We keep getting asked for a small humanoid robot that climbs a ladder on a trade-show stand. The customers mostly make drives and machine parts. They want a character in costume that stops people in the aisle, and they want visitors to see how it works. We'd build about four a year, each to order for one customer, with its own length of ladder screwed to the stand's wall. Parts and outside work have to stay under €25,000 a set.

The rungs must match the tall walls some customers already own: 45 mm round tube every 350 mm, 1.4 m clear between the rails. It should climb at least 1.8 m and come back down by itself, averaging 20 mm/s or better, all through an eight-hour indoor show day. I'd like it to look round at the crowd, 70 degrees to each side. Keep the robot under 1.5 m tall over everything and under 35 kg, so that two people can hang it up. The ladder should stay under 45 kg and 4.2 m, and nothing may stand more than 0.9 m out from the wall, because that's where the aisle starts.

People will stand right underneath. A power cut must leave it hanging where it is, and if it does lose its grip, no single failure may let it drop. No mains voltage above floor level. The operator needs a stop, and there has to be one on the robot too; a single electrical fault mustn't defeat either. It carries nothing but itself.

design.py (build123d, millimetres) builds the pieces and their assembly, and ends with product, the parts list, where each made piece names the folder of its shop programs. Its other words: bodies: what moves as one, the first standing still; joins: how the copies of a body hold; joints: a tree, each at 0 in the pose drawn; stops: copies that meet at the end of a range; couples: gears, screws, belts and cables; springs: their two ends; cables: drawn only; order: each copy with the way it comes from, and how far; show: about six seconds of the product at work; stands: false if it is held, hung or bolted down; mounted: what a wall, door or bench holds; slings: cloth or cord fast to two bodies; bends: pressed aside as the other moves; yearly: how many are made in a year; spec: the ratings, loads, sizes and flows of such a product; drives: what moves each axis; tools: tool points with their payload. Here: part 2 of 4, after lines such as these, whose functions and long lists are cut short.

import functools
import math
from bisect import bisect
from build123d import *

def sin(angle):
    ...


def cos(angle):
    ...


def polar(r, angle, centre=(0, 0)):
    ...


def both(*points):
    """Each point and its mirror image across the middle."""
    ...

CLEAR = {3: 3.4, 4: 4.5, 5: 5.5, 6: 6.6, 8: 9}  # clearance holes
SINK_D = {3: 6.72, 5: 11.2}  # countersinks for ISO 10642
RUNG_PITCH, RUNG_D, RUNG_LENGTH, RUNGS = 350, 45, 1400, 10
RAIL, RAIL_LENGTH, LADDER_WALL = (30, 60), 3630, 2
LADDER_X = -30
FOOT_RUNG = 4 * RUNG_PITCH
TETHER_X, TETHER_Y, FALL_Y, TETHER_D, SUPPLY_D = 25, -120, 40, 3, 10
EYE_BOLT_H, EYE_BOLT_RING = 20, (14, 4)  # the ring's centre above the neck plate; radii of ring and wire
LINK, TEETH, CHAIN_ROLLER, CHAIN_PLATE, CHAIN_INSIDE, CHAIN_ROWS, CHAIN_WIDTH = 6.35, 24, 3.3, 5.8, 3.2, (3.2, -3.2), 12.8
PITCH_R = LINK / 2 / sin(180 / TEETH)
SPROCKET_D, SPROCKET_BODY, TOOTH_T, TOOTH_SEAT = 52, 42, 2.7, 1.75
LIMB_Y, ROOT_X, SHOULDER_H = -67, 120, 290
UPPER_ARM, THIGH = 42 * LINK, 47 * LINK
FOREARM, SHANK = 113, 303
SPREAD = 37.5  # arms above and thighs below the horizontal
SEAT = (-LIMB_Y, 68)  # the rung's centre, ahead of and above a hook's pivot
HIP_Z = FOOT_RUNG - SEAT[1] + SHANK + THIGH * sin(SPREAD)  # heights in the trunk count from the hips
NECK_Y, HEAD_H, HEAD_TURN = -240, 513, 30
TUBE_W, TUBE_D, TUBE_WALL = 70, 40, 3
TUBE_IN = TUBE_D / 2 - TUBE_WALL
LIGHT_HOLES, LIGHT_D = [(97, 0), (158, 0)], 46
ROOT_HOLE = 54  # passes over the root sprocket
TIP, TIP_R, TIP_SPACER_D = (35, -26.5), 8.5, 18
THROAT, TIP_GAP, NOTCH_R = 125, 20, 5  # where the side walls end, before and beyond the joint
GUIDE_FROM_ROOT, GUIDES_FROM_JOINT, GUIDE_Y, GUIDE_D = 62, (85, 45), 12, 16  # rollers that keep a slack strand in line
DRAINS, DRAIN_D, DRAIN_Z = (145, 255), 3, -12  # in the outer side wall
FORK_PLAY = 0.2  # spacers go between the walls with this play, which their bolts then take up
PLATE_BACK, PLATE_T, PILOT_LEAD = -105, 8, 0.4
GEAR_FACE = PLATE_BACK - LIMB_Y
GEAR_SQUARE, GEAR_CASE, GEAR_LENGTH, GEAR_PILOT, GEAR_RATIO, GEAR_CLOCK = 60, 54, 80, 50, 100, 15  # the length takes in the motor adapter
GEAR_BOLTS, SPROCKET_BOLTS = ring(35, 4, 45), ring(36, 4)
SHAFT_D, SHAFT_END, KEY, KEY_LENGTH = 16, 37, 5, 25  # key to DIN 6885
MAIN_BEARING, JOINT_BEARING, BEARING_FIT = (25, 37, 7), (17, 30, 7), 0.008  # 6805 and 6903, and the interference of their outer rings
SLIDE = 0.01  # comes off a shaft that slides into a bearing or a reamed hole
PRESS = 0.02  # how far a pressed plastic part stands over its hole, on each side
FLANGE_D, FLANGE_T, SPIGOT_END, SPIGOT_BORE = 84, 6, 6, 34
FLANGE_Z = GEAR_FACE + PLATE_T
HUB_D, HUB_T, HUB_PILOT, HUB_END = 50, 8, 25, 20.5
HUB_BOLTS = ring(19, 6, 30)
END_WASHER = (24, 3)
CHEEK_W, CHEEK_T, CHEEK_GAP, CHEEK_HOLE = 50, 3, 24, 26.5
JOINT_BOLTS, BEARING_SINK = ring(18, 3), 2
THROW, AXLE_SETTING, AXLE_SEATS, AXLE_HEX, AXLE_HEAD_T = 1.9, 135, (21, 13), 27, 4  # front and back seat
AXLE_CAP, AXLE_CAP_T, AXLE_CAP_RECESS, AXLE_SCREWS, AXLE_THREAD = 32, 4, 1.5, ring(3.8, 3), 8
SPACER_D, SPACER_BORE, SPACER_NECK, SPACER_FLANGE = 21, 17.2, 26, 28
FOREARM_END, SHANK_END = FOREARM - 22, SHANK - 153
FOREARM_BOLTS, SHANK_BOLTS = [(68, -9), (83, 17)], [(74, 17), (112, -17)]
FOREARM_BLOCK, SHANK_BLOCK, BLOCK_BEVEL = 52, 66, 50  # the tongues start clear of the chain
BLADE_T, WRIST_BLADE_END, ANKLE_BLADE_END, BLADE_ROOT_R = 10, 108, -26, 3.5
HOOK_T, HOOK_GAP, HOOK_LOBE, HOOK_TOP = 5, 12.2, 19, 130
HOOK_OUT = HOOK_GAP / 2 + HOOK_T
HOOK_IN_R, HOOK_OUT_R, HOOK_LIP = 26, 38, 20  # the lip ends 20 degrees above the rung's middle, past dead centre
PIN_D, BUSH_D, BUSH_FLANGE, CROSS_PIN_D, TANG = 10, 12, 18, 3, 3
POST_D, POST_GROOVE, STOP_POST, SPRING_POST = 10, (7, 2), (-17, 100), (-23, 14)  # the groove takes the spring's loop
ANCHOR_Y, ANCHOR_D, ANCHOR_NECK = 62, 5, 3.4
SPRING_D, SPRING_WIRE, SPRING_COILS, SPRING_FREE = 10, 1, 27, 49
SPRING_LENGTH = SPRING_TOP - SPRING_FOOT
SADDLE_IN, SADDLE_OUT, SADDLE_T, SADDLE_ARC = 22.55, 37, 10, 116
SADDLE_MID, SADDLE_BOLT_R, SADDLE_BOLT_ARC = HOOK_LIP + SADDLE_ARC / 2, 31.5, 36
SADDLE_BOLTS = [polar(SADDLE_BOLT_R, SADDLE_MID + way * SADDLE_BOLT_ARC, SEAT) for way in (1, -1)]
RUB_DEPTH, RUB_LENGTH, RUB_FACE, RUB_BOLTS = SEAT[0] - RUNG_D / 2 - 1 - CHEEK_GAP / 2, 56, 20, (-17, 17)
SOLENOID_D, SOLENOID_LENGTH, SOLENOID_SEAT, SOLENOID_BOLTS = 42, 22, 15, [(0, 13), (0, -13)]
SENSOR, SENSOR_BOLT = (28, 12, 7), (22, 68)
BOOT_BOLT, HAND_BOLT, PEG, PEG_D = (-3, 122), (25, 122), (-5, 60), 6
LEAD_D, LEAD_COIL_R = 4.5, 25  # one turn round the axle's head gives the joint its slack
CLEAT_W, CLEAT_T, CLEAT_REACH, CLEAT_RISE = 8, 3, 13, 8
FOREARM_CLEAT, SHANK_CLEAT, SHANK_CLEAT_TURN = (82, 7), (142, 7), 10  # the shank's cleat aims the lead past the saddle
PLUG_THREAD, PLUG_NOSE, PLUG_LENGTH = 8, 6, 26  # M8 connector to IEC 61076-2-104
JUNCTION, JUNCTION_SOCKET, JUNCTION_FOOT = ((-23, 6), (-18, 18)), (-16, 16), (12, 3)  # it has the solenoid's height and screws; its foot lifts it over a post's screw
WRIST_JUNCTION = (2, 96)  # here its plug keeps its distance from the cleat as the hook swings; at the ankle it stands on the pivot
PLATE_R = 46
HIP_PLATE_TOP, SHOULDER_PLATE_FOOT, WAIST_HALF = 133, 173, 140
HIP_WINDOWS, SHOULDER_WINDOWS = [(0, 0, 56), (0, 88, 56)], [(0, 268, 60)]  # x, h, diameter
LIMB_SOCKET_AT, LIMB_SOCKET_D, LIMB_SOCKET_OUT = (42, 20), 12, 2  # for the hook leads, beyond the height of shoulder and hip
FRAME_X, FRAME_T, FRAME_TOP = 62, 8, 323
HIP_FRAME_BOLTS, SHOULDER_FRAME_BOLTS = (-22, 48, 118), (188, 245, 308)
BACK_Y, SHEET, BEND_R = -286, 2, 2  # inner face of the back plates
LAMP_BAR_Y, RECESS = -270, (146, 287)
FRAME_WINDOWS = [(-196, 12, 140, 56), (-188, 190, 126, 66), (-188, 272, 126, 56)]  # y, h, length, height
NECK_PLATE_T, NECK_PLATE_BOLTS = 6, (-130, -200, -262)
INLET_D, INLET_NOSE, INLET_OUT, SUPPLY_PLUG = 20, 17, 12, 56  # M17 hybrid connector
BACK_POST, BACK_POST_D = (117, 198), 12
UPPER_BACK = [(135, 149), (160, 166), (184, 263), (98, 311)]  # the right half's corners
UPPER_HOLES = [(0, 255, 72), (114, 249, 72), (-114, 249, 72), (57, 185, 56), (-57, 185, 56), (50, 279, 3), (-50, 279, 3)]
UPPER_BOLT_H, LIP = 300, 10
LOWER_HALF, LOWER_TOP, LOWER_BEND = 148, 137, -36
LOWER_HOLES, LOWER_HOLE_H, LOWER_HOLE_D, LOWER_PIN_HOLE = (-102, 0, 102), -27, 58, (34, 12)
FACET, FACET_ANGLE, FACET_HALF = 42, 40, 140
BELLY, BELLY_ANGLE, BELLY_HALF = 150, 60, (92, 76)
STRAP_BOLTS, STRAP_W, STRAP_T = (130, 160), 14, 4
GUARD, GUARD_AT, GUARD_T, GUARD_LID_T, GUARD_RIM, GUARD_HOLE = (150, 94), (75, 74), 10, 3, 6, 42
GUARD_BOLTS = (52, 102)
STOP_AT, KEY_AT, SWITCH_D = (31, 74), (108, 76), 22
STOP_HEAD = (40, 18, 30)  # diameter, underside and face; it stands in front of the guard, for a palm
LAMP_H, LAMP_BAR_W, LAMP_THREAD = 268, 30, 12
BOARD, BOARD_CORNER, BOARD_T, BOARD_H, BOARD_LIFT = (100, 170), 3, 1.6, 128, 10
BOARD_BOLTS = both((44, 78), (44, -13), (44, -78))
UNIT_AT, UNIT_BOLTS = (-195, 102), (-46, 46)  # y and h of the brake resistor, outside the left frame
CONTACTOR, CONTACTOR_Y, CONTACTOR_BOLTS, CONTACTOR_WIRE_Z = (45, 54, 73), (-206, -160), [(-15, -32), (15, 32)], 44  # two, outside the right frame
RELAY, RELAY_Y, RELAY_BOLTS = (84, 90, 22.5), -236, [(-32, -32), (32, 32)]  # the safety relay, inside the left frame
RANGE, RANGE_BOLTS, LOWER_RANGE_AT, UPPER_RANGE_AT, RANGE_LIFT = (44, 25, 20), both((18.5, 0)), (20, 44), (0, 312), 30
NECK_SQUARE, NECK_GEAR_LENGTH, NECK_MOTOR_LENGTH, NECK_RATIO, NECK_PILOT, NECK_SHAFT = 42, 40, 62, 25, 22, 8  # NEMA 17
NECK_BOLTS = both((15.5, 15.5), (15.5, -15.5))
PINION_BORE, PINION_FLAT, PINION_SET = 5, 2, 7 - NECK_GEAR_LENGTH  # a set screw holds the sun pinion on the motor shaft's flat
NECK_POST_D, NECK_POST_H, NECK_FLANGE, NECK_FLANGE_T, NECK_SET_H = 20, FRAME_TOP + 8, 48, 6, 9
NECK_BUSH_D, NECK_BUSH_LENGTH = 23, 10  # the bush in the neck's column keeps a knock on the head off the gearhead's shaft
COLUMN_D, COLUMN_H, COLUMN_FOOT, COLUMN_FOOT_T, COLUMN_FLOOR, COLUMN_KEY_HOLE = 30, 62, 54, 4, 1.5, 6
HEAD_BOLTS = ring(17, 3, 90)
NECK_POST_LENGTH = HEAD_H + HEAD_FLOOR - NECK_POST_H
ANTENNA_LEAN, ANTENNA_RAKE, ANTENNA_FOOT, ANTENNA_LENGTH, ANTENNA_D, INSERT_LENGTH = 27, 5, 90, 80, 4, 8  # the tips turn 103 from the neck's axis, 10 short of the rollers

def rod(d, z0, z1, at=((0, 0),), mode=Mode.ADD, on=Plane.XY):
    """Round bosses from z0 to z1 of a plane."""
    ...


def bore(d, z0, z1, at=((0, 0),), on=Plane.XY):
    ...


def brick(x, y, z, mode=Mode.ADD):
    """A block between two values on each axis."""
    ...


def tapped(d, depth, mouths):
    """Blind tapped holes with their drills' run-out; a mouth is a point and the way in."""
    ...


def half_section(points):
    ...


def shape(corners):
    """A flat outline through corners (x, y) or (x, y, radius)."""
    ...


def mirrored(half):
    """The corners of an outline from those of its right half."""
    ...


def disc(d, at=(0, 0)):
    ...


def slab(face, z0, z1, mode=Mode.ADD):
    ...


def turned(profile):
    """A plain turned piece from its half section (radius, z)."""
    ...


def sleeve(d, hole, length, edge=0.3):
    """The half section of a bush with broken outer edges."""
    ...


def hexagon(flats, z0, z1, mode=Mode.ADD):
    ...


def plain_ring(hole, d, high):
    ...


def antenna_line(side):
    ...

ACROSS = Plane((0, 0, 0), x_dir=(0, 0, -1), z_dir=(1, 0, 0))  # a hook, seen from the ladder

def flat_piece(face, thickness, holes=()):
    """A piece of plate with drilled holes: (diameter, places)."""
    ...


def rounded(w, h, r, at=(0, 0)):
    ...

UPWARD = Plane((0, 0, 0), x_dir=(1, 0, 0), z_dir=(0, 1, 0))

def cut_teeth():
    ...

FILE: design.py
def rim(body):
    return [(d / 2, z + way * TOOTH_T / 2) for z in CHAIN_ROWS for d, way in ((body, 1), (SPROCKET_D, 1), (SPROCKET_D, -1), (body, -1))]


# Turned profiles run from the end that is cut first
ROOT_PILOT = FLANGE_Z - 2.5
ROOT_OUTSIDE = [(SPROCKET_BODY / 2 - 0.4, SPIGOT_END), (SPROCKET_BODY / 2, SPIGOT_END - 0.4), *rim(SPROCKET_BODY), (SPROCKET_BODY / 2, FLANGE_Z + FLANGE_T),
                (FLANGE_D / 2 - 0.4, FLANGE_Z + FLANGE_T), (FLANGE_D / 2, FLANGE_Z + FLANGE_T - 0.4), (FLANGE_D / 2, FLANGE_Z),
                (GEAR_PILOT / 2 - 0.02, FLANGE_Z), (GEAR_PILOT / 2 - 0.02, ROOT_PILOT + 0.4), (GEAR_PILOT / 2 - 0.42, ROOT_PILOT)]
ROOT_SEAT_R, HUB_SEAT_R, JOINT_SEAT_R = (MAIN_BEARING[1] - BEARING_FIT) / 2, (MAIN_BEARING[0] - SLIDE) / 2, (JOINT_BEARING[1] - BEARING_FIT) / 2
ROOT_INSIDE = [(ROOT_SEAT_R + 0.4, SPIGOT_END), (ROOT_SEAT_R, SPIGOT_END - 0.4), (ROOT_SEAT_R, SPIGOT_END - MAIN_BEARING[2]),
               (SPIGOT_BORE / 2, SPIGOT_END - MAIN_BEARING[2]), (SPIGOT_BORE / 2, ROOT_PILOT)]


@functools.cache
def make_root_sprocket():
    with BuildPart() as sprocket:
        revolve(half_section(ROOT_OUTSIDE + ROOT_INSIDE[::-1]), Axis.Z)
        cut_teeth()
        bore(5, FLANGE_Z, FLANGE_Z + FLANGE_T, SPROCKET_BOLTS)
    return sprocket.part


# The shoulder of the gearhead's shaft is the hub's only stop: its journal floats in the bearing
HUB_OUTSIDE = [(MAIN_BEARING[0] / 2 - 0.7, FLANGE_Z), (MAIN_BEARING[0] / 2 - 0.2, FLANGE_Z + 0.5), (MAIN_BEARING[0] / 2 - 0.2, SPIGOT_END - MAIN_BEARING[2] - 2),
               (HUB_SEAT_R, SPIGOT_END - MAIN_BEARING[2] - 1), (HUB_SEAT_R, TUBE_IN - HUB_T),
               (HUB_D / 2 - 0.4, TUBE_IN - HUB_T), (HUB_D / 2, TUBE_IN - HUB_T + 0.4), (HUB_D / 2, TUBE_IN),
               (HUB_PILOT / 2 - 0.03, TUBE_IN), (HUB_PILOT / 2 - 0.03, HUB_END - 0.4), (HUB_PILOT / 2 - 0.43, HUB_END)]
HUB_INSIDE = [(SHAFT_D / 2 + 0.5, FLANGE_Z), (SHAFT_D / 2, FLANGE_Z + 0.5), (SHAFT_D / 2, HUB_END)]
KEYWAY_W, KEYWAY_TO = KEY + 0.03, SHAFT_D / 2 + 2.3


@functools.cache
def make_drive_hub():
    with BuildPart() as hub:
        revolve(half_section(HUB_OUTSIDE + HUB_INSIDE[::-1]), Axis.Z)
        brick((0, KEYWAY_TO), (-KEYWAY_W / 2, KEYWAY_W / 2), (FLANGE_Z, HUB_END), Mode.SUBTRACT)
        bore(5, TUBE_IN - HUB_T, TUBE_IN, HUB_BOLTS)
    return hub.part


def end_washer_face():
    return disc(END_WASHER[0]).cut(disc(CLEAR[5])).face()


@functools.cache
def make_end_washer():
    return flat_piece(end_washer_face(), END_WASHER[1])


def chain(length):
    """A roller chain round two sprockets, one on the origin; its connecting link is closed at the tube's open root, with the axle turned slack."""
    run = round(length / LINK)
    wrap = [polar(PITCH_R, 90 - 360 * k / TEETH) for k in range(TEETH // 2)]
    pins = [*[(k * LINK, PITCH_R) for k in range(run)], *[(length + x, y) for x, y in wrap],
            *[(length - k * LINK, -PITCH_R) for k in range(run)], *[(-x, -y) for x, y in wrap]]
    with BuildSketch() as plates:
        with Locations((length / 2, 0)):
            SlotCenterToCenter(length, 2 * PITCH_R + CHAIN_PLATE)
            SlotCenterToCenter(length, SPROCKET_BODY + 0.02, mode=Mode.SUBTRACT)
    with BuildPart() as loop:
        slab(plates.face(), -CHAIN_WIDTH / 2, CHAIN_WIDTH / 2)
        for z in CHAIN_ROWS:
            brick((-SPROCKET_D, length + SPROCKET_D), (-SPROCKET_D, SPROCKET_D), (z - CHAIN_INSIDE / 2, z + CHAIN_INSIDE / 2), Mode.SUBTRACT)
        rod(CHAIN_ROLLER, -CHAIN_WIDTH / 2 + 1, CHAIN_WIDTH / 2 - 1, pins)
    return loop.part


@functools.cache
def make_arm_chain():
    return chain(UPPER_ARM)


@functools.cache
def make_leg_chain():
    return chain(THIGH)


# ======== Upper arms and thighs; way = 1 where the lower limb lies toward +y
def limb_outline(length, way):
    half, tip = TUBE_W / 2, (length + TIP[0], TIP[1])
    lean = math.degrees(math.atan2(TIP[1], TIP[0]) + math.acos((half - TIP_R) / math.hypot(*TIP)))
    flip = lambda p: (p[0], way * p[1])
    arc = lambda r, a, b, centre: Edge.make_three_point_arc(*(flip(polar(r, q, centre)) for q in (a, (a + b) / 2, b)))
    arcs = [arc(half, 90, 270, (0, 0)), arc(TIP_R, -90, lean, tip), arc(half, lean, 90, (length, 0))]
    face = Face(Wire([e for a, b in zip(arcs, arcs[1:] + arcs[:1]) for e in (a, Edge.make_line(a @ 1, b @ 0))]))
    return face if face.normal_at().Z > 0 else -face


def guide_places(length, way):
    """The first two, on the side away from the lower limb, also carry the cleats."""
    far, near = GUIDES_FROM_JOINT
    return [(GUIDE_FROM_ROOT, -way * GUIDE_Y), (length - near, -way * GUIDE_Y), (length - far, way * GUIDE_Y)]


def axle_place(length, way):
    return polar(-THROW, way * AXLE_SETTING, (length, 0))


def notch_starts(length, way):
    """Where each side wall ends: the side of y, and x."""
    return [(way, length - THROAT), (-way, length + TIP_GAP)]


def limb_tube(length, way):
    out = TUBE_D / 2
    with BuildPart() as tube:
        slab(limb_outline(length, way), -out, out)
        brick((-TUBE_W, length + TUBE_W), (TUBE_WALL - TUBE_W / 2, TUBE_W / 2 - TUBE_WALL), (-TUBE_IN, TUBE_IN), Mode.SUBTRACT)
        for side, start in notch_starts(length, way):
            notch = rounded(2 * THROAT, 2 * TUBE_IN, NOTCH_R, (start + THROAT, 0))
            extrude(notch.moved(Plane.XZ.location), TUBE_W, dir=(0, side, 0), mode=Mode.SUBTRACT)
        bore(LIGHT_D, -out, out, LIGHT_HOLES)
        bore(ROOT_HOLE, -out, 0)
        bore(HUB_PILOT, 0, out)
        bore(CLEAR[5], 0, out, HUB_BOLTS)
        bore(AXLE_SEATS[0], 0, out, [axle_place(length, way)])
        bore(AXLE_SEATS[1], -out, 0, [axle_place(length, way)])
        bore(CLEAR[5], -out, out, [(length + TIP[0], way * TIP[1])])
        bore(CLEAR[3], -out, out, guide_places(length, way))
        bore(DRAIN_D, 0, way * TUBE_W, [(x, DRAIN_Z) for x in DRAINS], Plane.XZ)
    return tube.part


def make_right_upper_arm():
    return limb_tube(UPPER_ARM, -1)


def make_left_upper_arm():
    return limb_tube(UPPER_ARM, 1)


def make_right_thigh():
    return limb_tube(THIGH, 1)


def make_left_thigh():
    return limb_tube(THIGH, -1)


@functools.cache
def make_tip_spacer():
    return turned(TIP_SPACER)


@functools.cache
def make_chain_guide():
    return turned(CHAIN_GUIDE)


@functools.cache
def make_cable_cleat():
    x = (-CLEAT_W / 2, CLEAT_W / 2)
    with BuildPart() as cleat:
        brick(x, (-CLEAT_W / 2, CLEAT_REACH), (0, CLEAT_T))
        brick(x, (CLEAT_REACH - LEAD_D, CLEAT_REACH + LEAD_D), (0, CLEAT_RISE + 3.5))
        chamfer(cleat.faces().sort_by(Axis.Z)[-1].edges().filter_by(Axis.X), 1.5)
        bore(CLEAR[3], 0, CLEAT_T)
        bore(LEAD_D, *x, [(CLEAT_REACH, CLEAT_RISE)], Plane.YZ)
        brick(x, (CLEAT_REACH - 1.5, CLEAT_REACH + 1.5), (CLEAT_RISE, 2 * CLEAT_RISE), Mode.SUBTRACT)  # the lead snaps in here
    return cleat.part


# ======== Elbows and knees
CHEEK_IN, CHEEK_OUT = CHEEK_GAP / 2, CHEEK_GAP / 2 + CHEEK_T
JOINT_OUTSIDE = [(SPROCKET_BODY / 2 - 0.4, CHEEK_IN), (SPROCKET_BODY / 2, CHEEK_IN - 0.4), *rim(SPROCKET_BODY), (SPROCKET_BODY / 2, 0.4 - CHEEK_IN), (SPROCKET_BODY / 2 - 0.4, -CHEEK_IN)]
BEARING_FACE = CHEEK_IN - BEARING_SINK
BEARING_BACK = BEARING_FACE - JOINT_BEARING[2]
JOINT_SEAT = [(JOINT_SEAT_R + 0.3, CHEEK_IN), (JOINT_SEAT_R, CHEEK_IN - 0.3), (JOINT_SEAT_R, BEARING_BACK), (SPACER_D / 2 + 0.25, BEARING_BACK)]  # the bore centres the inner spacer
JOINT_MOUTHS = [((x, side * y, side * CHEEK_IN), (0, 0, -side)) for side in (1, -1) for x, y in JOINT_BOLTS]
SUNK_THREAD = 6  # M3 x 8 through a cheek
TIP_SPACER = sleeve(TIP_SPACER_D, CLEAR[5], 2 * TUBE_IN - FORK_PLAY, 0.5)
CHAIN_GUIDE = sleeve(GUIDE_D, CLEAR[3], 2 * TUBE_IN - FORK_PLAY, 0.5)
INNER_SPACER = sleeve(SPACER_D, SPACER_BORE, 2 * BEARING_BACK)
# The outer spacer's flange is shut in behind the cheek, whose hole centres it, and its chamfer leads it into the fork
SPACER_END, SPACER_TRAP = TUBE_IN - BEARING_FACE - FORK_PLAY / 2, BEARING_SINK - 0.2
OUTER_SPACER = [(SPACER_NECK / 2 - 0.6, SPACER_END), (SPACER_NECK / 2, SPACER_END - 0.6), (SPACER_NECK / 2, SPACER_TRAP), (SPACER_FLANGE / 2, SPACER_TRAP),
                (SPACER_FLANGE / 2, 0.4), (SPACER_D / 2, 0.4), (SPACER_D / 2, 0)]
# Both seats of the axle reach right through their walls; its journal lies THROW toward +x
FRONT_SEAT_R, BACK_SEAT_R, JOURNAL_R = ((d - SLIDE) / 2 for d in (*AXLE_SEATS, JOINT_BEARING[0]))
AXLE_END, AXLE_TOP, JOURNAL = -TUBE_D / 2 - 1, TUBE_D / 2 + AXLE_HEAD_T, (0.3 - TUBE_IN, TUBE_IN + 0.1)
AXLE_MOUTHS = [((x, y, AXLE_END), (0, 0, 1)) for x, y in AXLE_SCREWS]
CAP_OUTSIDE = sleeve(AXLE_CAP, 0, AXLE_CAP_T, 0.5)
CAP_BORE = AXLE_SEATS[1] + 0.2
CAP_INSIDE = [(CAP_BORE / 2, 0), (CAP_BORE / 2, AXLE_CAP_RECESS), (0, AXLE_CAP_RECESS)]


@functools.cache
def make_joint_sprocket():
    with BuildPart() as sprocket:
        revolve(half_section([*JOINT_OUTSIDE, *[(r, -z) for r, z in JOINT_SEAT], *JOINT_SEAT[::-1]]), Axis.Z)
        cut_teeth()
        tapped(3, SUNK_THREAD, JOINT_MOUTHS)
    return sprocket.part


@functools.cache
def make_inner_spacer():
    return turned(INNER_SPACER)


@functools.cache
def make_outer_spacer():
    return turned([*OUTER_SPACER, (SPACER_BORE / 2, 0), (SPACER_BORE / 2, SPACER_END)])


@functools.cache
def make_axle():
    with BuildPart() as axle:
        revolve(half_section([(0, AXLE_END), (BACK_SEAT_R - 0.5, AXLE_END), (BACK_SEAT_R, AXLE_END + 0.5), (BACK_SEAT_R, JOURNAL[1]),
                              (FRONT_SEAT_R, JOURNAL[1]), (FRONT_SEAT_R, TUBE_D / 2), (0, TUBE_D / 2)]), Axis.Z)
        rod(2 * JOURNAL_R, *JOURNAL, [(THROW, 0)])
        hexagon(AXLE_HEX, TUBE_D / 2, AXLE_TOP)
        tapped(3, AXLE_THREAD, AXLE_MOUTHS)
    return axle.part


@functools.cache
def make_axle_cap():
    with BuildPart() as cap:
        revolve(half_section([*CAP_OUTSIDE[1:], *CAP_INSIDE[::-1]]), Axis.Z)
        bore(CLEAR[3], 0, AXLE_CAP_T, AXLE_SCREWS)
    return cap.part


def cheek_face(end):
    half = CHEEK_W / 2
    edges = [Edge.make_three_point_arc((0, half), (-half, 0), (0, -half)), *Wire.make_polygon([(0, -half), (end, -half), (end, half), (0, half)], close=False).edges()]
    return Face(Wire(edges)).cut(disc(CHEEK_HOLE)).face()


def cheek(end, bolts, cleat):
    with BuildPart() as plate:
        slab(cheek_face(end), 0, CHEEK_T)
        with Locations(*[(x, y, CHEEK_T) for x, y in JOINT_BOLTS + bolts]):
            CounterSinkHole(CLEAR[3] / 2, SINK_D[3] / 2, counter_sink_angle=90)
        bore(CLEAR[3], 0, CHEEK_T, [cleat])
    return plate.part


@functools.cache
def make_forearm_cheek():
    return cheek(FOREARM_END, FOREARM_BOLTS, FOREARM_CLEAT)


@functools.cache
def make_shank_cheek():
    return cheek(SHANK_END, SHANK_BOLTS, SHANK_CLEAT)


# ======== Tongues and hooks
def tongue_corners(ankle):
    """Seen from the ladder: across, and up from the hook's pivot."""
    half, blade = CHEEK_W / 2, BLADE_T / 2
    if ankle:
        neck = SHANK - SHANK_END
        return mirrored([(blade, ANKLE_BLADE_END, 1), (blade, neck, BLADE_ROOT_R), (half, neck, 1), (half, SHANK - SHANK_BLOCK, 1)])
    neck, foot = FOREARM_END - FOREARM, FOREARM_BLOCK - FOREARM
    return mirrored([(blade, foot, 1), (half, foot + (half - blade) * math.tan(math.radians(BLOCK_BEVEL)), 1), (half, neck, 1), (blade, neck, BLADE_ROOT_R), (blade, WRIST_BLADE_END, 1)])


def tongue_mouths(ankle):
    """Holes for the cheeks' screws, from the front and from behind, and for the cleat's."""
    way, length, bolts, cleat = (-1, SHANK, SHANK_BOLTS, SHANK_CLEAT) if ankle else (1, FOREARM, FOREARM_BOLTS, FOREARM_CLEAT)
    return [((side * CHEEK_IN, way * (u - length), way * side * v), (-side, 0, 0)) for side, places in ((1, [*bolts, cleat]), (-1, bolts)) for u, v in places]


RUB_SEAT, RUB_COUNTERBORE, RUB_THREAD = 12, 7.5, 9  # for M4 x 20
RUB_MOUTHS = [((CHEEK_IN, SEAT[1] + y, 0), (-1, 0, 0)) for y in RUB_BOLTS]
ANCHOR_MOUTH = ((-CHEEK_IN, ANCHOR_Y, 0), (1, 0, 0))


def tongue(ankle):
    with BuildPart() as piece:
        extrude(shape(tongue_corners(ankle)).moved(ACROSS.offset(-CHEEK_IN).location), CHEEK_GAP, dir=(1, 0, 0))
        bore(PIN_D, -BLADE_T, BLADE_T)
        bore(CROSS_PIN_D, -CHEEK_IN, CHEEK_IN, on=Plane.YZ)
        tapped(3, SUNK_THREAD, [*tongue_mouths(ankle), ANCHOR_MOUTH])
        tapped(4, RUB_THREAD, RUB_MOUTHS)
    return piece.part


@functools.cache
def make_wrist_tongue():
    return tongue(False)


@functools.cache
def make_ankle_tongue():
    return tongue(True)


def rub_outline():
    half = RUB_LENGTH / 2
    return shape([(0, -half), (RUB_DEPTH - 12, -half, 2), (RUB_DEPTH, -RUB_FACE / 2, 6), (RUB_DEPTH, RUB_FACE / 2, 6), (RUB_DEPTH - 12, half, 2), (0, half)])


@functools.cache
def make_rubbing_block():
    with BuildPart() as block:
        slab(rub_outline(), -BLADE_T / 2, BLADE_T / 2)
        bore(CLEAR[4], 0, RUB_DEPTH, [(y, 0) for y in RUB_BOLTS], Plane.YZ)
        bore(RUB_COUNTERBORE, RUB_SEAT, RUB_DEPTH, [(y, 0) for y in RUB_BOLTS], Plane.YZ)
    return block.part


def hook_outline():
    arc = lambda r, a, b, centre: Edge.make_three_point_arc(*(polar(r, q, centre) for q in (a, (a + b) / 2, b)))
    line = lambda *points: Wire.make_polygon(points, close=False).edges()
    lobe, throat, crown = arc(HOOK_LOBE, 200, 340, (0, 0)), arc(HOOK_IN_R, 160, HOOK_LIP, SEAT), arc(HOOK_OUT_R, HOOK_LIP, 60, SEAT)
    corners = [(34, HOOK_TOP), (-12, HOOK_TOP), (STOP_POST[0] - 8, STOP_POST[1] + 2), (SPRING_POST[0] - 7, SPRING_POST[1] - 3)]
    face = Face(Wire([lobe, *line(lobe @ 1, throat @ 0), throat, *line(throat @ 1, crown @ 0), crown, *line(crown @ 1, *corners, lobe @ 0)]))
    for corner, r in [*zip(corners, (20, 8, 20, 8)), (crown @ 0, 3), (throat @ 1, 2)]:
        face = face.fillet_2d(r, [face.vertices().sort_by_distance(corner)[0]])
    return face.cut(disc(16, WRIST_JUNCTION), disc(18, (3, 37)), disc(PEG_D, PEG)).face()


JUNCTION_BOLTS = [(WRIST_JUNCTION[0] + x, WRIST_JUNCTION[1] + y) for x, y in SOLENOID_BOLTS]
HOOK_HOLES = [(BUSH_D, [(0, 0)]), (CLEAR[4], [STOP_POST, SPRING_POST]), (4, [BOOT_BOLT, HAND_BOLT, *SADDLE_BOLTS]), (3, [*SOLENOID_BOLTS, *JUNCTION_BOLTS, SENSOR_BOLT])]


@functools.cache
def make_hook_plate():
    return flat_piece(hook_outline(), HOOK_T, HOOK_HOLES)


def saddle_outline():
    half = SADDLE_ARC / 2
    inner, outer = (Edge.make_three_point_arc(polar(r, way * half), (r, 0), polar(r, -way * half)) for r, way in ((SADDLE_IN, 1), (SADDLE_OUT, -1)))
    face = Face(Wire([inner, Edge.make_line(inner @ 1, outer @ 0), outer, Edge.make_line(outer @ 1, inner @ 0)]))
    return face.fillet_2d(2, face.vertices())


SADDLE_HOLES = [polar(SADDLE_BOLT_R, way * SADDLE_BOLT_ARC) for way in (1, -1)]


@functools.cache
def make_saddle():
    return flat_piece(saddle_outline(), SADDLE_T, [(CLEAR[4], SADDLE_HOLES)])


POST = sleeve(POST_D, 4, HOOK_GAP)
PIN_R, PIN_END, TANG_DEPTH = PIN_D / 2 - 0.01, HOOK_OUT - 0.2, 4
PIN_OUTSIDE = [(PIN_R - 0.5, PIN_END), (PIN_R, PIN_END - 0.5), (PIN_R, 0.5 - PIN_END), (PIN_R - 0.5, -PIN_END)]


@functools.cache
def make_hook_post():
    d, width = POST_GROOVE
    with BuildPart() as post:
        revolve(half_section(POST), Axis.Z)
        slab(disc(2 * POST_D).cut(disc(d)).face(), (HOOK_GAP - width) / 2, (HOOK_GAP + width) / 2, Mode.SUBTRACT)
    return post.part


@functools.cache
def make_hook_pin():
    with BuildPart() as pin:
        revolve(half_section([(0, PIN_END), *PIN_OUTSIDE, (0, -PIN_END)]), Axis.Z)
        brick((-PIN_D, PIN_D), (-TANG / 2, TANG / 2), (PIN_END - TANG_DEPTH, PIN_END), Mode.SUBTRACT)  # takes the solenoid's tang
        bore(CROSS_PIN_D, -PIN_D, PIN_D, on=Plane.YZ)
    return pin.part


@functools.cache
def make_bush():
    return turned([(5.02, -1), (BUSH_FLANGE / 2, -1), (BUSH_FLANGE / 2, 0), (BUSH_D / 2 + PRESS, 0), (BUSH_D / 2 + PRESS, HOOK_T), (5.02, HOOK_T)])


@functools.cache
def make_cross_pin():
    with BuildPart() as pin:  # ISO 8752, as it sits: free, it is 0.4 larger
        rod(CROSS_PIN_D, 0, CHEEK_GAP)
        bore(1.8, 0, CHEEK_GAP)
        brick((-0.1, 0.1), (0, CROSS_PIN_D), (0, CHEEK_GAP), Mode.SUBTRACT)
    return pin.part


@functools.cache
def make_spring_anchor():
    with BuildPart() as anchor:
        rod(3, -5, 0)
        hexagon(6, 0, 3)
        groove = -SPRING_POST[0] - CHEEK_IN
        rod(ANCHOR_D, 3, groove - 0.8)
        rod(ANCHOR_NECK, groove - 0.8, groove + 0.8)  # takes the spring's loop
        rod(ANCHOR_D, groove + 0.8, groove + 5.5)
        rod(ANCHOR_D + 3, groove + 5.5, groove + 7)
    return anchor.part


@functools.cache
def make_hook_spring():
    return plain_ring(SPRING_D - 2 * SPRING_WIRE, SPRING_D, SPRING_LENGTH)


@functools.cache
def make_solenoid():
    with BuildPart() as case:
        rod(SOLENOID_D, 0, SOLENOID_LENGTH)
        chamfer(case.faces().sort_by(Axis.Z)[-1].edges(), 1)
        bore(8.1, 0, 3)
        bore(16.2, 3, SOLENOID_LENGTH - 3)
        bore(CLEAR[3], 0, SOLENOID_LENGTH, SOLENOID_BOLTS)
        bore(6, SOLENOID_SEAT, SOLENOID_LENGTH, SOLENOID_BOLTS)
    return case.part


@functools.cache
def make_solenoid_rotor():
    with BuildPart() as rotor:
        rod(16, 3.05, SOLENOID_LENGTH - 3.05)
        rod(8, 0, 3.05)
        brick((-3.5, 3.5), (0.02 - TANG / 2, TANG / 2 - 0.02), (-3.8, 0))
    return rotor.part


@functools.cache
def make_rung_switch():
    with BuildPart() as switch:
        slab(rounded(*SENSOR[:2], 1.5, (SENSOR[0] / 2 - 8, 0)), 0, SENSOR[2])
        bore(CLEAR[3], 0, SENSOR[2])
    return switch.part


@functools.cache
def make_junction_box():
    (x, z), end, (foot, lift) = JUNCTION_SOCKET, JUNCTION[1][1], JUNCTION_FOOT
    with BuildPart() as box:
        brick(*JUNCTION, (0, SOLENOID_LENGTH))
        fillet(box.edges().filter_by(Axis.Z), 1.5)
        chamfer(box.faces().sort_by(Axis.Z)[-1].edges(), 1)
        brick((JUNCTION[0][0], JUNCTION[0][1] - foot), JUNCTION[1], (0, lift), Mode.SUBTRACT)
        bore(PLUG_THREAD, end - PLUG_NOSE - 1, end, [(x, -z)], UPWARD)
        bore(CLEAR[3], 0, SOLENOID_LENGTH, SOLENOID_BOLTS)
        bore(6, SOLENOID_SEAT, SOLENOID_LENGTH, SOLENOID_BOLTS)
    return box.part


@functools.cache
def make_lead_plug():
    return turned([(0, -PLUG_NOSE), (PLUG_THREAD / 2, -PLUG_NOSE), (PLUG_THREAD / 2, 0), (5, 0), (5, 8), (4.5, 8), (4.5, 18), (3.2, PLUG_LENGTH), (0, PLUG_LENGTH)])


# ======== Trunk plates: x across, y up from the hips, z toward the viewer
def drive_holes(h, clock, bolts):
    return [(side * ROOT_X + x * cos(clock) - side * y * sin(clock), h + side * x * sin(clock) + y * cos(clock)) for side in (1, -1) for x, y in bolts]


def mounting_plate_face(h, far, windows):
    edge = h - math.copysign(PLATE_R, far - h)
    outline = shape(mirrored([(ROOT_X + PLATE_R + 4, edge, PLATE_R - 2), (WAIST_HALF, far, 14)]))
    return outline.cut(*[disc(d, (x, y)) for x, y, d in windows]).face()


def hip_plate_face():
    return mounting_plate_face(0, HIP_PLATE_TOP, HIP_WINDOWS)


def shoulder_plate_face():
    return mounting_plate_face(SHOULDER_H, SHOULDER_PLATE_FOOT, SHOULDER_WINDOWS)


BOARD_POSTS = [(x, BOARD_H + y) for x, y in BOARD_BOLTS]
LIMB_SOCKETS = both((LIMB_SOCKET_AT[0], SHOULDER_H + LIMB_SOCKET_AT[1]), (LIMB_SOCKET_AT[0], -LIMB_SOCKET_AT[1]))
LOWER_RANGE_HOLES, UPPER_RANGE_HOLES = ([(x + u, h + v) for u, v in RANGE_BOLTS] for x, h in (LOWER_RANGE_AT, UPPER_RANGE_AT))
HIP_PLATE_HOLES = [(GEAR_PILOT, both((ROOT_X, 0))), (CLEAR[5], drive_holes(0, 0, GEAR_BOLTS)), (LIMB_SOCKET_D, LIMB_SOCKETS[2:]), (3, BOARD_POSTS[2:] + LOWER_RANGE_HOLES),
                   (CLEAR[5], drive_holes(0, 0, SPROCKET_BOLTS)), (CLEAR[4], both(*[(FRAME_X, h) for h in HIP_FRAME_BOLTS]))]
SHOULDER_PLATE_HOLES = [(GEAR_PILOT, both((ROOT_X, SHOULDER_H))), (CLEAR[5], drive_holes(SHOULDER_H, GEAR_CLOCK, GEAR_BOLTS)), (LIMB_SOCKET_D, LIMB_SOCKETS[:2]),
                        (3, BOARD_POSTS[:2] + UPPER_RANGE_HOLES), (CLEAR[5], drive_holes(SHOULDER_H, GEAR_CLOCK, SPROCKET_BOLTS)),
                        (CLEAR[4], both(BACK_POST, *[(FRAME_X, h) for h in SHOULDER_FRAME_BOLTS]))]


def mounting_plate(face, holes):
    pilots, (_, sunk), *plain = holes
    with BuildPart() as plate:
        add(flat_piece(face, PLATE_T, [pilots, *plain]))
        seats = [e for e in plate.faces().sort_by(Axis.Z)[-1].edges().filter_by(GeomType.CIRCLE) if abs(e.radius - GEAR_PILOT / 2) < 0.01]
        chamfer(seats, PILOT_LEAD)
        with Locations(*[Pos(x, y, 0) * FLIP for x, y in sunk]):  # the gearheads' screws lie under the sprockets' flanges
            CounterSinkHole(CLEAR[5] / 2, SINK_D[5] / 2, counter_sink_angle=90)
    return plate.part


def make_hip_plate():
    return mounting_plate(hip_plate_face(), HIP_PLATE_HOLES)


def make_shoulder_plate():
    return mounting_plate(shoulder_plate_face(), SHOULDER_PLATE_HOLES)


def side_frame_face():
    """x is the world's y."""
    recess = [(BACK_Y, RECESS[0]), (LAMP_BAR_Y, RECESS[0], 4), (LAMP_BAR_Y, RECESS[1], 3), (BACK_Y, RECESS[1])]
    outline = shape([(PLATE_BACK, FRAME_TOP), (PLATE_BACK, -38, 4), (-255, -62, 10), (BACK_Y, -28, 10), *recess, (BACK_Y, FRAME_TOP)])
    return outline.cut(*[rounded(w, h, 16, (y, at)) for y, at, w, h in FRAME_WINDOWS], disc(44, UNIT_AT)).face()


def edge_mouths(points, way):
    return [((y, h, FRAME_T / 2), way) for y, h in points]


FRAME_MOUTHS = [*edge_mouths([(PLATE_BACK, h) for h in HIP_FRAME_BOLTS + SHOULDER_FRAME_BOLTS], (-1, 0, 0)),
                *edge_mouths([(y, FRAME_TOP) for y in NECK_PLATE_BOLTS], (0, -1, 0)),
                *edge_mouths([*[(BACK_Y, h) for h in (*GUARD_BOLTS, UPPER_BOLT_H)], (LAMP_BAR_Y, LAMP_H)], (1, 0, 0))]
UNIT_HOLES = [(4, [*[(UNIT_AT[0] + u, UNIT_AT[1]) for u in UNIT_BOLTS], *[(y + u, UNIT_AT[1] + v) for y in CONTACTOR_Y for u, v in CONTACTOR_BOLTS]]),
              (CLEAR[4], [(RELAY_Y + u, UNIT_AT[1] + v) for u, v in RELAY_BOLTS])]
EDGE_THREAD = 12


@functools.cache
def make_side_frame():
    with BuildPart() as frame:
        add(flat_piece(side_frame_face(), FRAME_T, UNIT_HOLES))
        tapped(4, EDGE_THREAD, FRAME_MOUTHS)
    return frame.part


def neck_plate_face():
    return rounded(2 * FRAME_X + FRAME_T + 6, PLATE_BACK - BACK_Y, 4, (0, (PLATE_BACK + BACK_Y) / 2)).cut(rounded(70, 26, 12, (0, -160))).face()


NECK_PLATE_HOLES = [(NECK_PILOT, [(0, NECK_Y)]), (CLEAR[3], [(x, NECK_Y + y) for x, y in NECK_BOLTS]), (CLEAR[4], both(*[(FRAME_X, y) for y in NECK_PLATE_BOLTS])),
                    (CLEAR[8], both((TETHER_X, TETHER_Y))), (INLET_D, [(0, TETHER_Y)])]


def make_neck_plate():
    return flat_piece(neck_plate_face(), NECK_PLATE_T, NECK_PLATE_HOLES)


BACK_POST_LENGTH = PLATE_BACK - BACK_Y
BACK_POST_MOUTHS = [((0, 0, 0), (0, 0, 1)), ((0, 0, BACK_POST_LENGTH), (0, 0, -1))]

@functools.cache
def make_back_post():
    with BuildPart() as post:
        rod(BACK_POST_D, 0, BACK_POST_LENGTH)
        tapped(4, EDGE_THREAD, BACK_POST_MOUTHS)
    return post.part


# ======== Back plates: z = 0 is the outer face, and the flanges fold up toward the trunk
def fold(plane, a, b, angle, spans):
    """Adds the bend on the edge from a to b, where the sheet lies to the right, and gives the flange's plane: x from a, y outward."""
    start, along = plane.from_local_coords(a), (plane.from_local_coords(b) - plane.from_local_coords(a)).normalized()
    hinge = Axis(start + plane.z_dir * (SHEET + BEND_R), along)
    for s0, s1 in spans:
        p, q, up = start + along * s0, start + along * s1, plane.z_dir * SHEET
        add(Solid.revolve(Face(Wire.make_polygon([p, q, q + up, p + up])), angle, hinge))
    turn = Location(hinge.position) * Location((0, 0, 0), along, angle) * Location(-hinge.position)
    return Plane(turn * Plane(start, x_dir=along, z_dir=plane.z_dir).location)


def folded(base, flanges):
    """A sheet piece from its base face and flanges: (parent, a, b, angle, spans, face); parent 0 is the base, 1 the first flange."""
    with BuildPart() as sheet:
        planes = [Plane.XY]
        slab(base, 0, SHEET)
        for parent, a, b, angle, spans, face in flanges:
            planes.append(fold(planes[parent], a, b, angle, spans))
            extrude(face.moved(planes[-1].location), SHEET, dir=planes[-1].z_dir)
    return sheet.part


def lip(a, b, angle, inset=5):
    length = math.dist(a, b) - inset
    return (0, a, b, angle, [(inset, length)], shape([(inset, 0), (length, 0), (length, LIP, 4), (inset, LIP, 4)]))


def upper_back_sheet():
    # The plates are drawn as seen from the ladder, so that they fold up; the right side is -x.
    corners = mirrored(UPPER_BACK)
    holes = [*[disc(d, (x, h)) for x, h, d in UPPER_HOLES], *[disc(CLEAR[4], at) for at in both(BACK_POST, (BACK_POST[0], STRAP_BOLTS[1]), (FRAME_X, UPPER_BOLT_H))]]
    base = shape([(*corners[0], 20), *corners[1:-1], (*corners[-1], 20)]).cut(*holes).face()
    return base, [lip(corners[k + 1], corners[k], angle) for k, angle in ((1, 90), (2, 30), (4, 30), (5, 90))]


def lower_back_sheet():
    holes = [*[disc(LOWER_HOLE_D, (x, LOWER_HOLE_H)) for x in LOWER_HOLES], *[disc(SWITCH_D + 0.3, (-x, h)) for x, h in (STOP_AT, KEY_AT)], *[disc(3, at) for at in both(LOWER_PIN_HOLE)],
             *[disc(CLEAR[4], at) for at in both((BACK_POST[0], STRAP_BOLTS[0]), *[(FRAME_X, h) for h in GUARD_BOLTS])]]
    base = shape(mirrored([(LOWER_HALF, LOWER_BEND), (LOWER_HALF, LOWER_TOP)])).cut(*holes).face()
    chord = math.sqrt(LOWER_HOLE_D ** 2 / 4 - (LOWER_HOLE_H - LOWER_BEND) ** 2)
    ends = [0, *[LOWER_HALF + x + way * chord for x in LOWER_HOLES for way in (-1, 1)], 2 * LOWER_HALF]
    facet = shape([(0, 0), (2 * LOWER_HALF, 0), (LOWER_HALF + FACET_HALF, FACET, 22), (LOWER_HALF - FACET_HALF, FACET, 22)])
    facet = facet.cut(*[disc(LOWER_HOLE_D, (LOWER_HALF + x, LOWER_BEND - LOWER_HOLE_H)) for x in LOWER_HOLES]).face()
    root, tip = BELLY_HALF
    belly = shape([(0, 0), (2 * root, 0), (root + tip, BELLY, 5), (root - tip, BELLY, 5)])
    side = LOWER_TOP - LOWER_BEND - 6
    ear = [(-24, 0), (side, 0), (side, LIP, 4), (50, LIP, 30), (22, 32, 30), (-24, 32, 28)]
    return base, [(0, (-LOWER_HALF, LOWER_BEND + 6), (-LOWER_HALF, LOWER_TOP), 90, [(0, side)], shape(ear)),
                  (0, (LOWER_HALF, LOWER_TOP), (LOWER_HALF, LOWER_BEND + 6), 90, [(0, side)], shape([(side - x, *rest) for x, *rest in ear])),
                  (0, (LOWER_HALF, LOWER_BEND), (-LOWER_HALF, LOWER_BEND), FACET_ANGLE, list(zip(ends[::2], ends[1::2])), facet),
                  (3, (LOWER_HALF - root, FACET), (LOWER_HALF + root, FACET), BELLY_ANGLE, [(0, 2 * root)], belly)]


def make_upper_back_plate():
    return folded(*upper_back_sheet())


def make_lower_back_plate():
    return folded(*lower_back_sheet())


STRAP_HOLES = [(0, h) for h in STRAP_BOLTS]


def strap_face():
    return rounded(STRAP_W, STRAP_BOLTS[1] - STRAP_BOLTS[0] + STRAP_W, 4, (0, sum(STRAP_BOLTS) / 2))


@functools.cache
def make_strap():
    return flat_piece(strap_face(), STRAP_T, [(4, STRAP_HOLES)])


def lamp_bar_face():
    return rounded(2 * FRAME_X + 18, LAMP_BAR_W, 4).cut(disc(LAMP_THREAD + 0.3), *[disc(CLEAR[4], at) for at in both((FRAME_X, 0))]).face()


def make_lamp_bar():
    return flat_piece(lamp_bar_face(), SHEET)


GUARD_HOLES = [(FRAME_X, h) for h in GUARD_BOLTS]


def guard_frame_face():
    left, right, high = GUARD_AT[0] - GUARD[0] / 2 + GUARD_RIM, GUARD_AT[0] + GUARD[0] / 2 - GUARD_RIM, GUARD[1] - 2 * GUARD_RIM
    bays = [rounded(b - a, high, 4, ((a + b) / 2, GUARD_AT[1])) for a, b in ((left, FRAME_X - 8), (FRAME_X + 8, right))]
    return rounded(*GUARD, 5, GUARD_AT).cut(*bays).face()


def guard_lid_face():
    return rounded(*GUARD, 5, GUARD_AT).cut(*[disc(GUARD_HOLE, at) for at in (STOP_AT, KEY_AT)], *[disc(CLEAR[4], at) for at in GUARD_HOLES]).face()


def make_guard_frame():
    return flat_piece(guard_frame_face(), GUARD_T, [(CLEAR[4], GUARD_HOLES)])


def make_guard_lid():
    return flat_piece(guard_lid_face(), GUARD_LID_T)


# ======== Electric parts
def panel_switch(bezel):
    rod(bezel, 0, 4)
    rod(SWITCH_D, -26, 0)
    brick((-7, 7), (-7, 7), (-36, -26))


def make_stop_button():
    with BuildPart() as button:
        panel_switch(30)
        rod(24, 3, STOP_HEAD[1])
        rod(*STOP_HEAD)
        fillet(button.faces().sort_by(Axis.Z)[-1].edges(), 4)
    return button.part


def make_key_switch():
    with BuildPart() as switch:
        panel_switch(28)
        rod(17, 4, 9)
        brick((-1, 1), (-5, 5), (4, 9), Mode.SUBTRACT)
    return switch.part


def make_lamp():
    with BuildPart() as lamp:
        slab(rounded(44, 44, 7), 0, 11)
        fillet(lamp.faces().sort_by(Axis.Z)[-1].edges(), 2)
        for x in (-13, -9, 9, 13):
            brick((x - 0.8, x + 0.8), (-15, -4), (10, 11), Mode.SUBTRACT)
        rod(LAMP_THREAD, -9, 0)
    return lamp.part


@functools.cache
def make_contactor():
    (wide, high, deep), shoulder = CONTACTOR, CONTACTOR_WIRE_Z + 12
    with BuildPart() as contactor:
        slab(rounded(wide, high, 2), 0, shoulder)
        slab(rounded(wide, high - 24, 2), shoulder, deep)
        for x, y in CONTACTOR_BOLTS:
            slab(rounded(10, 14, 3, (x, y - math.copysign(2, y))), 0, 3)
        bore(CLEAR[4], 0, 3, CONTACTOR_BOLTS)
        bore(6, shoulder - 5, shoulder, [(x, way * (high / 2 - 6)) for x in (-15, -5, 5, 15) for way in (1, -1)])  # terminal screws
    return contactor.part


def make_safety_relay():
    wide, high, deep = RELAY
    with BuildPart() as relay:
        slab(rounded(wide, high, 2), 0, deep)
        bore(4, 0, 9, RELAY_BOLTS)
        bore(3.5, deep - 4, deep, [(x, y) for x in (-wide / 2 + 6, wide / 2 - 6) for y in range(-25, 26, 10)])  # terminal screws
    return relay.part


@functools.cache
def make_range_switch():
    """It looks along +y, and its cable leaves along +x."""
    wide, long, deep = RANGE
    with BuildPart() as switch:
        slab(rounded(wide, long, 2), 0, deep)
        brick((-12, 12), (long / 2 - 0.5, long / 2), (3, deep - 3), Mode.SUBTRACT)  # window of the laser and its receiver
        bore(CLEAR[3], 0, deep, RANGE_BOLTS)
    return switch.part


def make_brake_resistor():
    with BuildPart() as resistor:
        slab(rounded(UNIT_BOLTS[1] - UNIT_BOLTS[0] + 14, 50, 3), 0, 3)
        bore(CLEAR[4], 0, 3, [(x, 0) for x in UNIT_BOLTS])
        slab(rounded(76, 50, 2), 3, 26)
        for y in range(-18, 19, 6):
            brick((-38, 38), (y - 1.5, y + 1.5), (18, 26), Mode.SUBTRACT)
    return resistor.part


def make_board():
    return flat_piece(rounded(*BOARD, BOARD_CORNER), BOARD_T, [(3.2, BOARD_BOLTS)])


@functools.cache
def hexagon_spacer(length):
    with BuildPart() as spacer:
        hexagon(5.5, 0, length)
        rod(3, -6, 0)
        bore(3, length - 7, length)
    return spacer.part


def make_board_spacer():
    return hexagon_spacer(BOARD_LIFT)


def make_range_spacer():
    return hexagon_spacer(RANGE_LIFT)


def socket(d, flats, through):
    """A panel socket that is screwed in from inside the trunk, so that its pigtail passes through nothing."""
    rod(d, -through, 0)
    hexagon(flats, 0, 4)
    rod(0.75 * d, 4, d)


def make_inlet():
    with BuildPart() as inlet:
        socket(INLET_D, 22, NECK_PLATE_T)
        rod(INLET_NOSE, -NECK_PLATE_T - INLET_OUT, -NECK_PLATE_T)
    return inlet.part


def make_supply_plug():
    return turned([(0, INLET_OUT), (INLET_NOSE / 2, INLET_OUT), (INLET_NOSE / 2, 2), (11, 2), (11, 18), (9.5, 18), (9.5, 44), (7, SUPPLY_PLUG), (0, SUPPLY_PLUG)])


@functools.cache
def make_limb_socket():
    mouth = -PLATE_T - LIMB_SOCKET_OUT
    with BuildPart() as body:
        socket(LIMB_SOCKET_D, 15, -mouth)
        bore(PLUG_THREAD, mouth, mouth + PLUG_NOSE + 1)
    return body.part


@functools.cache
def make_eye_bolt():
    with BuildPart() as eye:
        rod(8, -17, 0)
        rod(20, 0, 6)
        with Locations((0, 0, EYE_BOLT_H)):
            Torus(*EYE_BOLT_RING, rotation=(0, 90, 0))
    return eye.part


@functools.cache
def make_tape_pad(size, thickness):
    return flat_piece(rounded(*size, 2), thickness)


# ======== Neck drive: z = 0 is the underside of the neck plate
def neck_body(z0, z1):
    half = NECK_SQUARE / 2
    slab(shape(mirrored([(half - 4, -half), (half, 4 - half), (half, half - 4), (half - 4, half)])), z0, z1)


NECK_SHAFT_END, NECK_FLAT = 23, NECK_SHAFT / 2 - 0.5


def make_neck_gearhead():
    with BuildPart() as case:
        neck_body(-NECK_GEAR_LENGTH, 0)
        rod(NECK_PILOT, 0, 2)
        bore(NECK_SHAFT + 0.1, -10, 2)
        bore(30.5, -26, -10)
        bore(12.1, -NECK_GEAR_LENGTH, -26)
        bore(5, 0, NECK_SQUARE, [(0, PINION_SET)], Plane.XZ)  # for the set screw's key
        bore(3, -8, 0, NECK_BOLTS)
        bore(3, -NECK_GEAR_LENGTH, 8 - NECK_GEAR_LENGTH, NECK_BOLTS)
    return case.part


def make_neck_output():
    with BuildPart() as output:
        rod(30, -25.95, -10.05)
        rod(NECK_SHAFT, -10.05, NECK_SHAFT_END)
        brick((-5, 5), (-5, -NECK_FLAT), (9, NECK_SHAFT_END), Mode.SUBTRACT)
    return output.part


def make_neck_input():
    with BuildPart() as sun:
        rod(12, 1 - NECK_GEAR_LENGTH, -26.2)
        bore(PINION_BORE, 1 - NECK_GEAR_LENGTH, 12.5 - NECK_GEAR_LENGTH)
        bore(3, 0, 6, [(0, PINION_SET)], Plane.XZ)
    return sun.part


def make_neck_servo():
    with BuildPart() as servo:
        neck_body(-NECK_MOTOR_LENGTH, 0)
        bore(22.4, -40, -6)
        bore(5.1, -48, 0)
        bore(CLEAR[3], -NECK_MOTOR_LENGTH, 0, NECK_BOLTS)
        bore(6, -NECK_MOTOR_LENGTH, -44, NECK_BOLTS)
        brick((-9, 9), (-4, 4), (-NECK_MOTOR_LENGTH - 4, -NECK_MOTOR_LENGTH))  # keyed socket
    return servo.part


def make_neck_rotor():
    with BuildPart() as rotor:
        rod(PINION_BORE, -47, 12)
        brick((-3, 3), (-3, -PINION_FLAT), (2, 12), Mode.SUBTRACT)
        rod(22, -39.95, -6.05)
    return rotor.part


NECK_SEAT = NECK_SHAFT_END - (NECK_POST_H - FRAME_TOP)  # the post stands on the shaft's end
NECK_OUTSIDE = [(NECK_POST_D / 2 - 0.5, 0), (NECK_POST_D / 2, 0.5), (NECK_POST_D / 2, NECK_POST_LENGTH - NECK_FLANGE_T), (NECK_FLANGE / 2 - 0.4, NECK_POST_LENGTH - NECK_FLANGE_T),
                (NECK_FLANGE / 2, NECK_POST_LENGTH - NECK_FLANGE_T + 0.4), (NECK_FLANGE / 2, NECK_POST_LENGTH), (5, NECK_POST_LENGTH), (5, NECK_POST_LENGTH + 3.5), (4.5, NECK_POST_LENGTH + 4)]
NECK_INSIDE = [(NECK_SHAFT / 2 + 0.4, 0), (NECK_SHAFT / 2, 0.4), (NECK_SHAFT / 2, NECK_SEAT)]


def make_neck_post():
    with BuildPart() as post:
        revolve(half_section([*NECK_OUTSIDE, (0, NECK_OUTSIDE[-1][1]), (0, NECK_SEAT), *NECK_INSIDE[::-1]]), Axis.Z)
        bore(4, NECK_POST_LENGTH - NECK_FLANGE_T, NECK_POST_LENGTH, HEAD_BOLTS)
        bore(5, 0, NECK_POST_D, [(0, NECK_SET_H)], Plane.XZ)
    return post.part


COLUMN_PILOT = NECK_PILOT / 2 - 0.02
COLUMN_OUTSIDE = [(COLUMN_D / 2 - 0.4, COLUMN_H), (COLUMN_D / 2, COLUMN_H - 0.4), (COLUMN_D / 2, COLUMN_FOOT_T), (COLUMN_FOOT / 2 - 0.4, COLUMN_FOOT_T),
                  (COLUMN_FOOT / 2, COLUMN_FOOT_T - 0.4), (COLUMN_FOOT / 2, 0), (COLUMN_PILOT, 0), (COLUMN_PILOT, -2.6), (COLUMN_PILOT - 0.4, -3)]
COLUMN_INSIDE = [(NECK_BUSH_D / 2 + 0.5, COLUMN_H), (NECK_BUSH_D / 2, COLUMN_H - 0.5), (NECK_BUSH_D / 2, COLUMN_FLOOR), (6, COLUMN_FLOOR), (6, COLUMN_OUTSIDE[-1][1])]
KEY_WAY_IN = Plane((0, 0, NECK_POST_H - FRAME_TOP - NECK_PLATE_T + NECK_SET_H), z_dir=(-sin(HEAD_TURN), -cos(HEAD_TURN), 0))  # to the post's set screw


def make_neck_column():
    with BuildPart() as column:
        revolve(half_section(COLUMN_OUTSIDE + COLUMN_INSIDE[::-1]), Axis.Z)
        bore(CLEAR[3], 0, COLUMN_FOOT_T, NECK_BOLTS)
        bore(COLUMN_KEY_HOLE, 0, COLUMN_D, on=KEY_WAY_IN)
    return column.part


def make_neck_bush():
    inside, outside = NECK_POST_D / 2 + 0.04, NECK_BUSH_D / 2 + PRESS
    return turned([(inside, -NECK_BUSH_LENGTH), (outside, -NECK_BUSH_LENGTH), (outside, 0), (COLUMN_D / 2, 0), (COLUMN_D / 2, 1.5), (inside, 1.5)])


@functools.cache
def make_insert():
    with BuildPart() as insert:
        rod(ANTENNA_D + 1, -INSERT_LENGTH, 0)
        bore(ANTENNA_D, -INSERT_LENGTH, 0)
    return insert.part


# ======== Where the pieces stand
FLIP = Rot(180, 0, 0)
TRUNK = Pos(0, 0, HIP_Z)
# Limb: name, side, way (1 an arm, -1 a leg), height of its root, length to the joint, length from there to the hook's pivot
LIMBS = [("right", 1, 1, SHOULDER_H, UPPER_ARM, FOREARM), ("left", -1, 1, SHOULDER_H, UPPER_ARM, FOREARM),
         ("right", 1, -1, 0, THIGH, SHANK), ("left", -1, -1, 0, THIGH, SHANK)]
DRIVE, UPPER, LOWER, HOOK, TURN = [], [], [], [], []
for _, side, way, h, length, drop in LIMBS:
    root, out = Vector(side * ROOT_X, LIMB_Y, HIP_Z + h), Vector(side * cos(SPREAD), 0, way * sin(SPREAD))
    DRIVE.append(Plane(root, x_dir=(1, 0, 0), z_dir=(0, 1, 0)).location * Rot(0, 0, -side * GEAR_CLOCK * (way > 0)))
    UPPER.append(Plane(root, x_dir=out, z_dir=(0, 1, 0)).location)
    LOWER.append(Plane(root + out * length, x_dir=(0, 0, way), z_dir=(0, 1, 0)).location)
    HOOK.append(Plane(root + out * length + Vector(0, 0, way * drop), x_dir=(0, 1, 0), z_dir=(1, 0, 0)).location)
    TURN.append(-side * way)
GEAR, SHAFT = [d * Pos(0, 0, GEAR_FACE) for d in DRIVE], [u * Pos(0, 0, GEAR_FACE) for u in UPPER]
SERVO = [g * Pos(0, 0, -GEAR_LENGTH) * Rot(0, 0, 180 * (limb[2] < 0)) for g, limb in zip(GEAR, LIMBS)]
JOINT = [u * Pos(limb[4], 0, 0) for u, limb in zip(UPPER, LIMBS)]
TIPS = [j * Pos(TIP[0], turn * TIP[1], 0) for j, turn in zip(JOINT, TURN)]
AXLES = [j * Rot(0, 0, turn * AXLE_SETTING) * Pos(-THROW, 0, 0) for j, turn in zip(JOINT, TURN)]
GUIDES = [u * Pos(*at) * Rot(0, 0, 90 + 90 * turn) for u, turn, limb in zip(UPPER, TURN, LIMBS) for at in guide_places(limb[4], turn)]
UPPER_CLEATS = [guide * Pos(0, 0, TUBE_D / 2) for k, guide in enumerate(GUIDES) if k % 3 < 2]
LOWER_CLEATS = [*[low * Pos(*FOREARM_CLEAT, CHEEK_OUT) * Rot(0, 0, 180) for low in LOWER[:2]],
                *[low * Pos(*SHANK_CLEAT, CHEEK_OUT) * Rot(0, 0, SHANK_CLEAT_TURN) for low in LOWER[2:]]]
CHEEKS = [low * face * Pos(0, 0, CHEEK_IN) for low in LOWER for face in (FLIP, Location())]
HOOK_PLATES = [hook * Pos(0, 0, z) for hook in HOOK for z in (HOOK_GAP / 2, -HOOK_OUT)]
JUNCTIONS = [*[hook * Pos(*WRIST_JUNCTION, -HOOK_OUT) * FLIP for hook in HOOK[:2]], *[hook * Pos(0, 0, -HOOK_OUT) * Rot(0, 180, 0) for hook in HOOK[2:]]]
HOOK_PLUGS = [box * Pos(JUNCTION_SOCKET[0], JUNCTION[1][1], JUNCTION_SOCKET[1]) * UPWARD.location for box in JUNCTIONS]


def behind(y):
    """The trunk's plane at y, seen from behind."""
    return TRUNK * Plane.XZ.offset(-y).location


def outside(hook, at, z):
    """A place on each side of a hook, facing outward."""
    return [hook * Pos(*at, z), hook * Pos(*at, -z) * FLIP]


def spread(places, points, z=0, turn=Location()):
    return [place * Pos(x, y, z) * turn for place in places for x, y in points]


PLATES, BACK = behind(PLATE_BACK + PLATE_T), TRUNK * Plane((0, BACK_Y - SHEET, 0), x_dir=(-1, 0, 0), z_dir=(0, 1, 0)).location
OUTSIDE_BACK, BOARD_AT = behind(BACK_Y - SHEET), behind(PLATE_BACK) * Pos(0, BOARD_H, 0)
FRAMES = [TRUNK * Plane.YZ.offset(side * FRAME_X - FRAME_T / 2).location for side in (1, -1)]
RESISTOR_AT = TRUNK * Plane((-FRAME_X - FRAME_T / 2, *UNIT_AT), x_dir=(0, 1, 0), z_dir=(-1, 0, 0)).location
CONTACTORS = [FRAMES[0] * Pos(y, UNIT_AT[1], FRAME_T) for y in CONTACTOR_Y]
RELAY_AT = FRAMES[1] * Pos(RELAY_Y, UNIT_AT[1], FRAME_T)
RANGE_SWITCHES = [PLATES * Pos(*LOWER_RANGE_AT, -RANGE[2]) * Rot(0, 0, 180), PLATES * Pos(*UPPER_RANGE_AT, -RANGE_LIFT - RANGE[2])]
DECK = TRUNK * Pos(0, 0, FRAME_TOP)
NECK = DECK * Pos(0, NECK_Y, 0)
NECK_SERVO = NECK * Pos(0, 0, -NECK_GEAR_LENGTH)
NECK_TURNED = NECK * Rot(0, 0, -HEAD_TURN)
NECK_POST = NECK_TURNED * Pos(0, 0, NECK_POST_H - FRAME_TOP)
HEAD = NECK_TURNED * Pos(0, 0, HEAD_H - FRAME_TOP)
ANTENNAE = [HEAD * antenna_line(side).location for side in (1, -1)]
LAMP_BAR = behind(LAMP_BAR_Y) * Pos(0, LAMP_H, 0)
SEAM = Pos(0, LIMB_Y, FOOT_RUNG - 2 * RUNG_PITCH)
TRUNK_PLUGS = spread([PLATES], LIMB_SOCKETS, -LIMB_SOCKET_OUT, FLIP)
RAIL_X = [LADDER_X + side * (RUNG_LENGTH + RAIL[0]) / 2 for side in (-1, 1)]
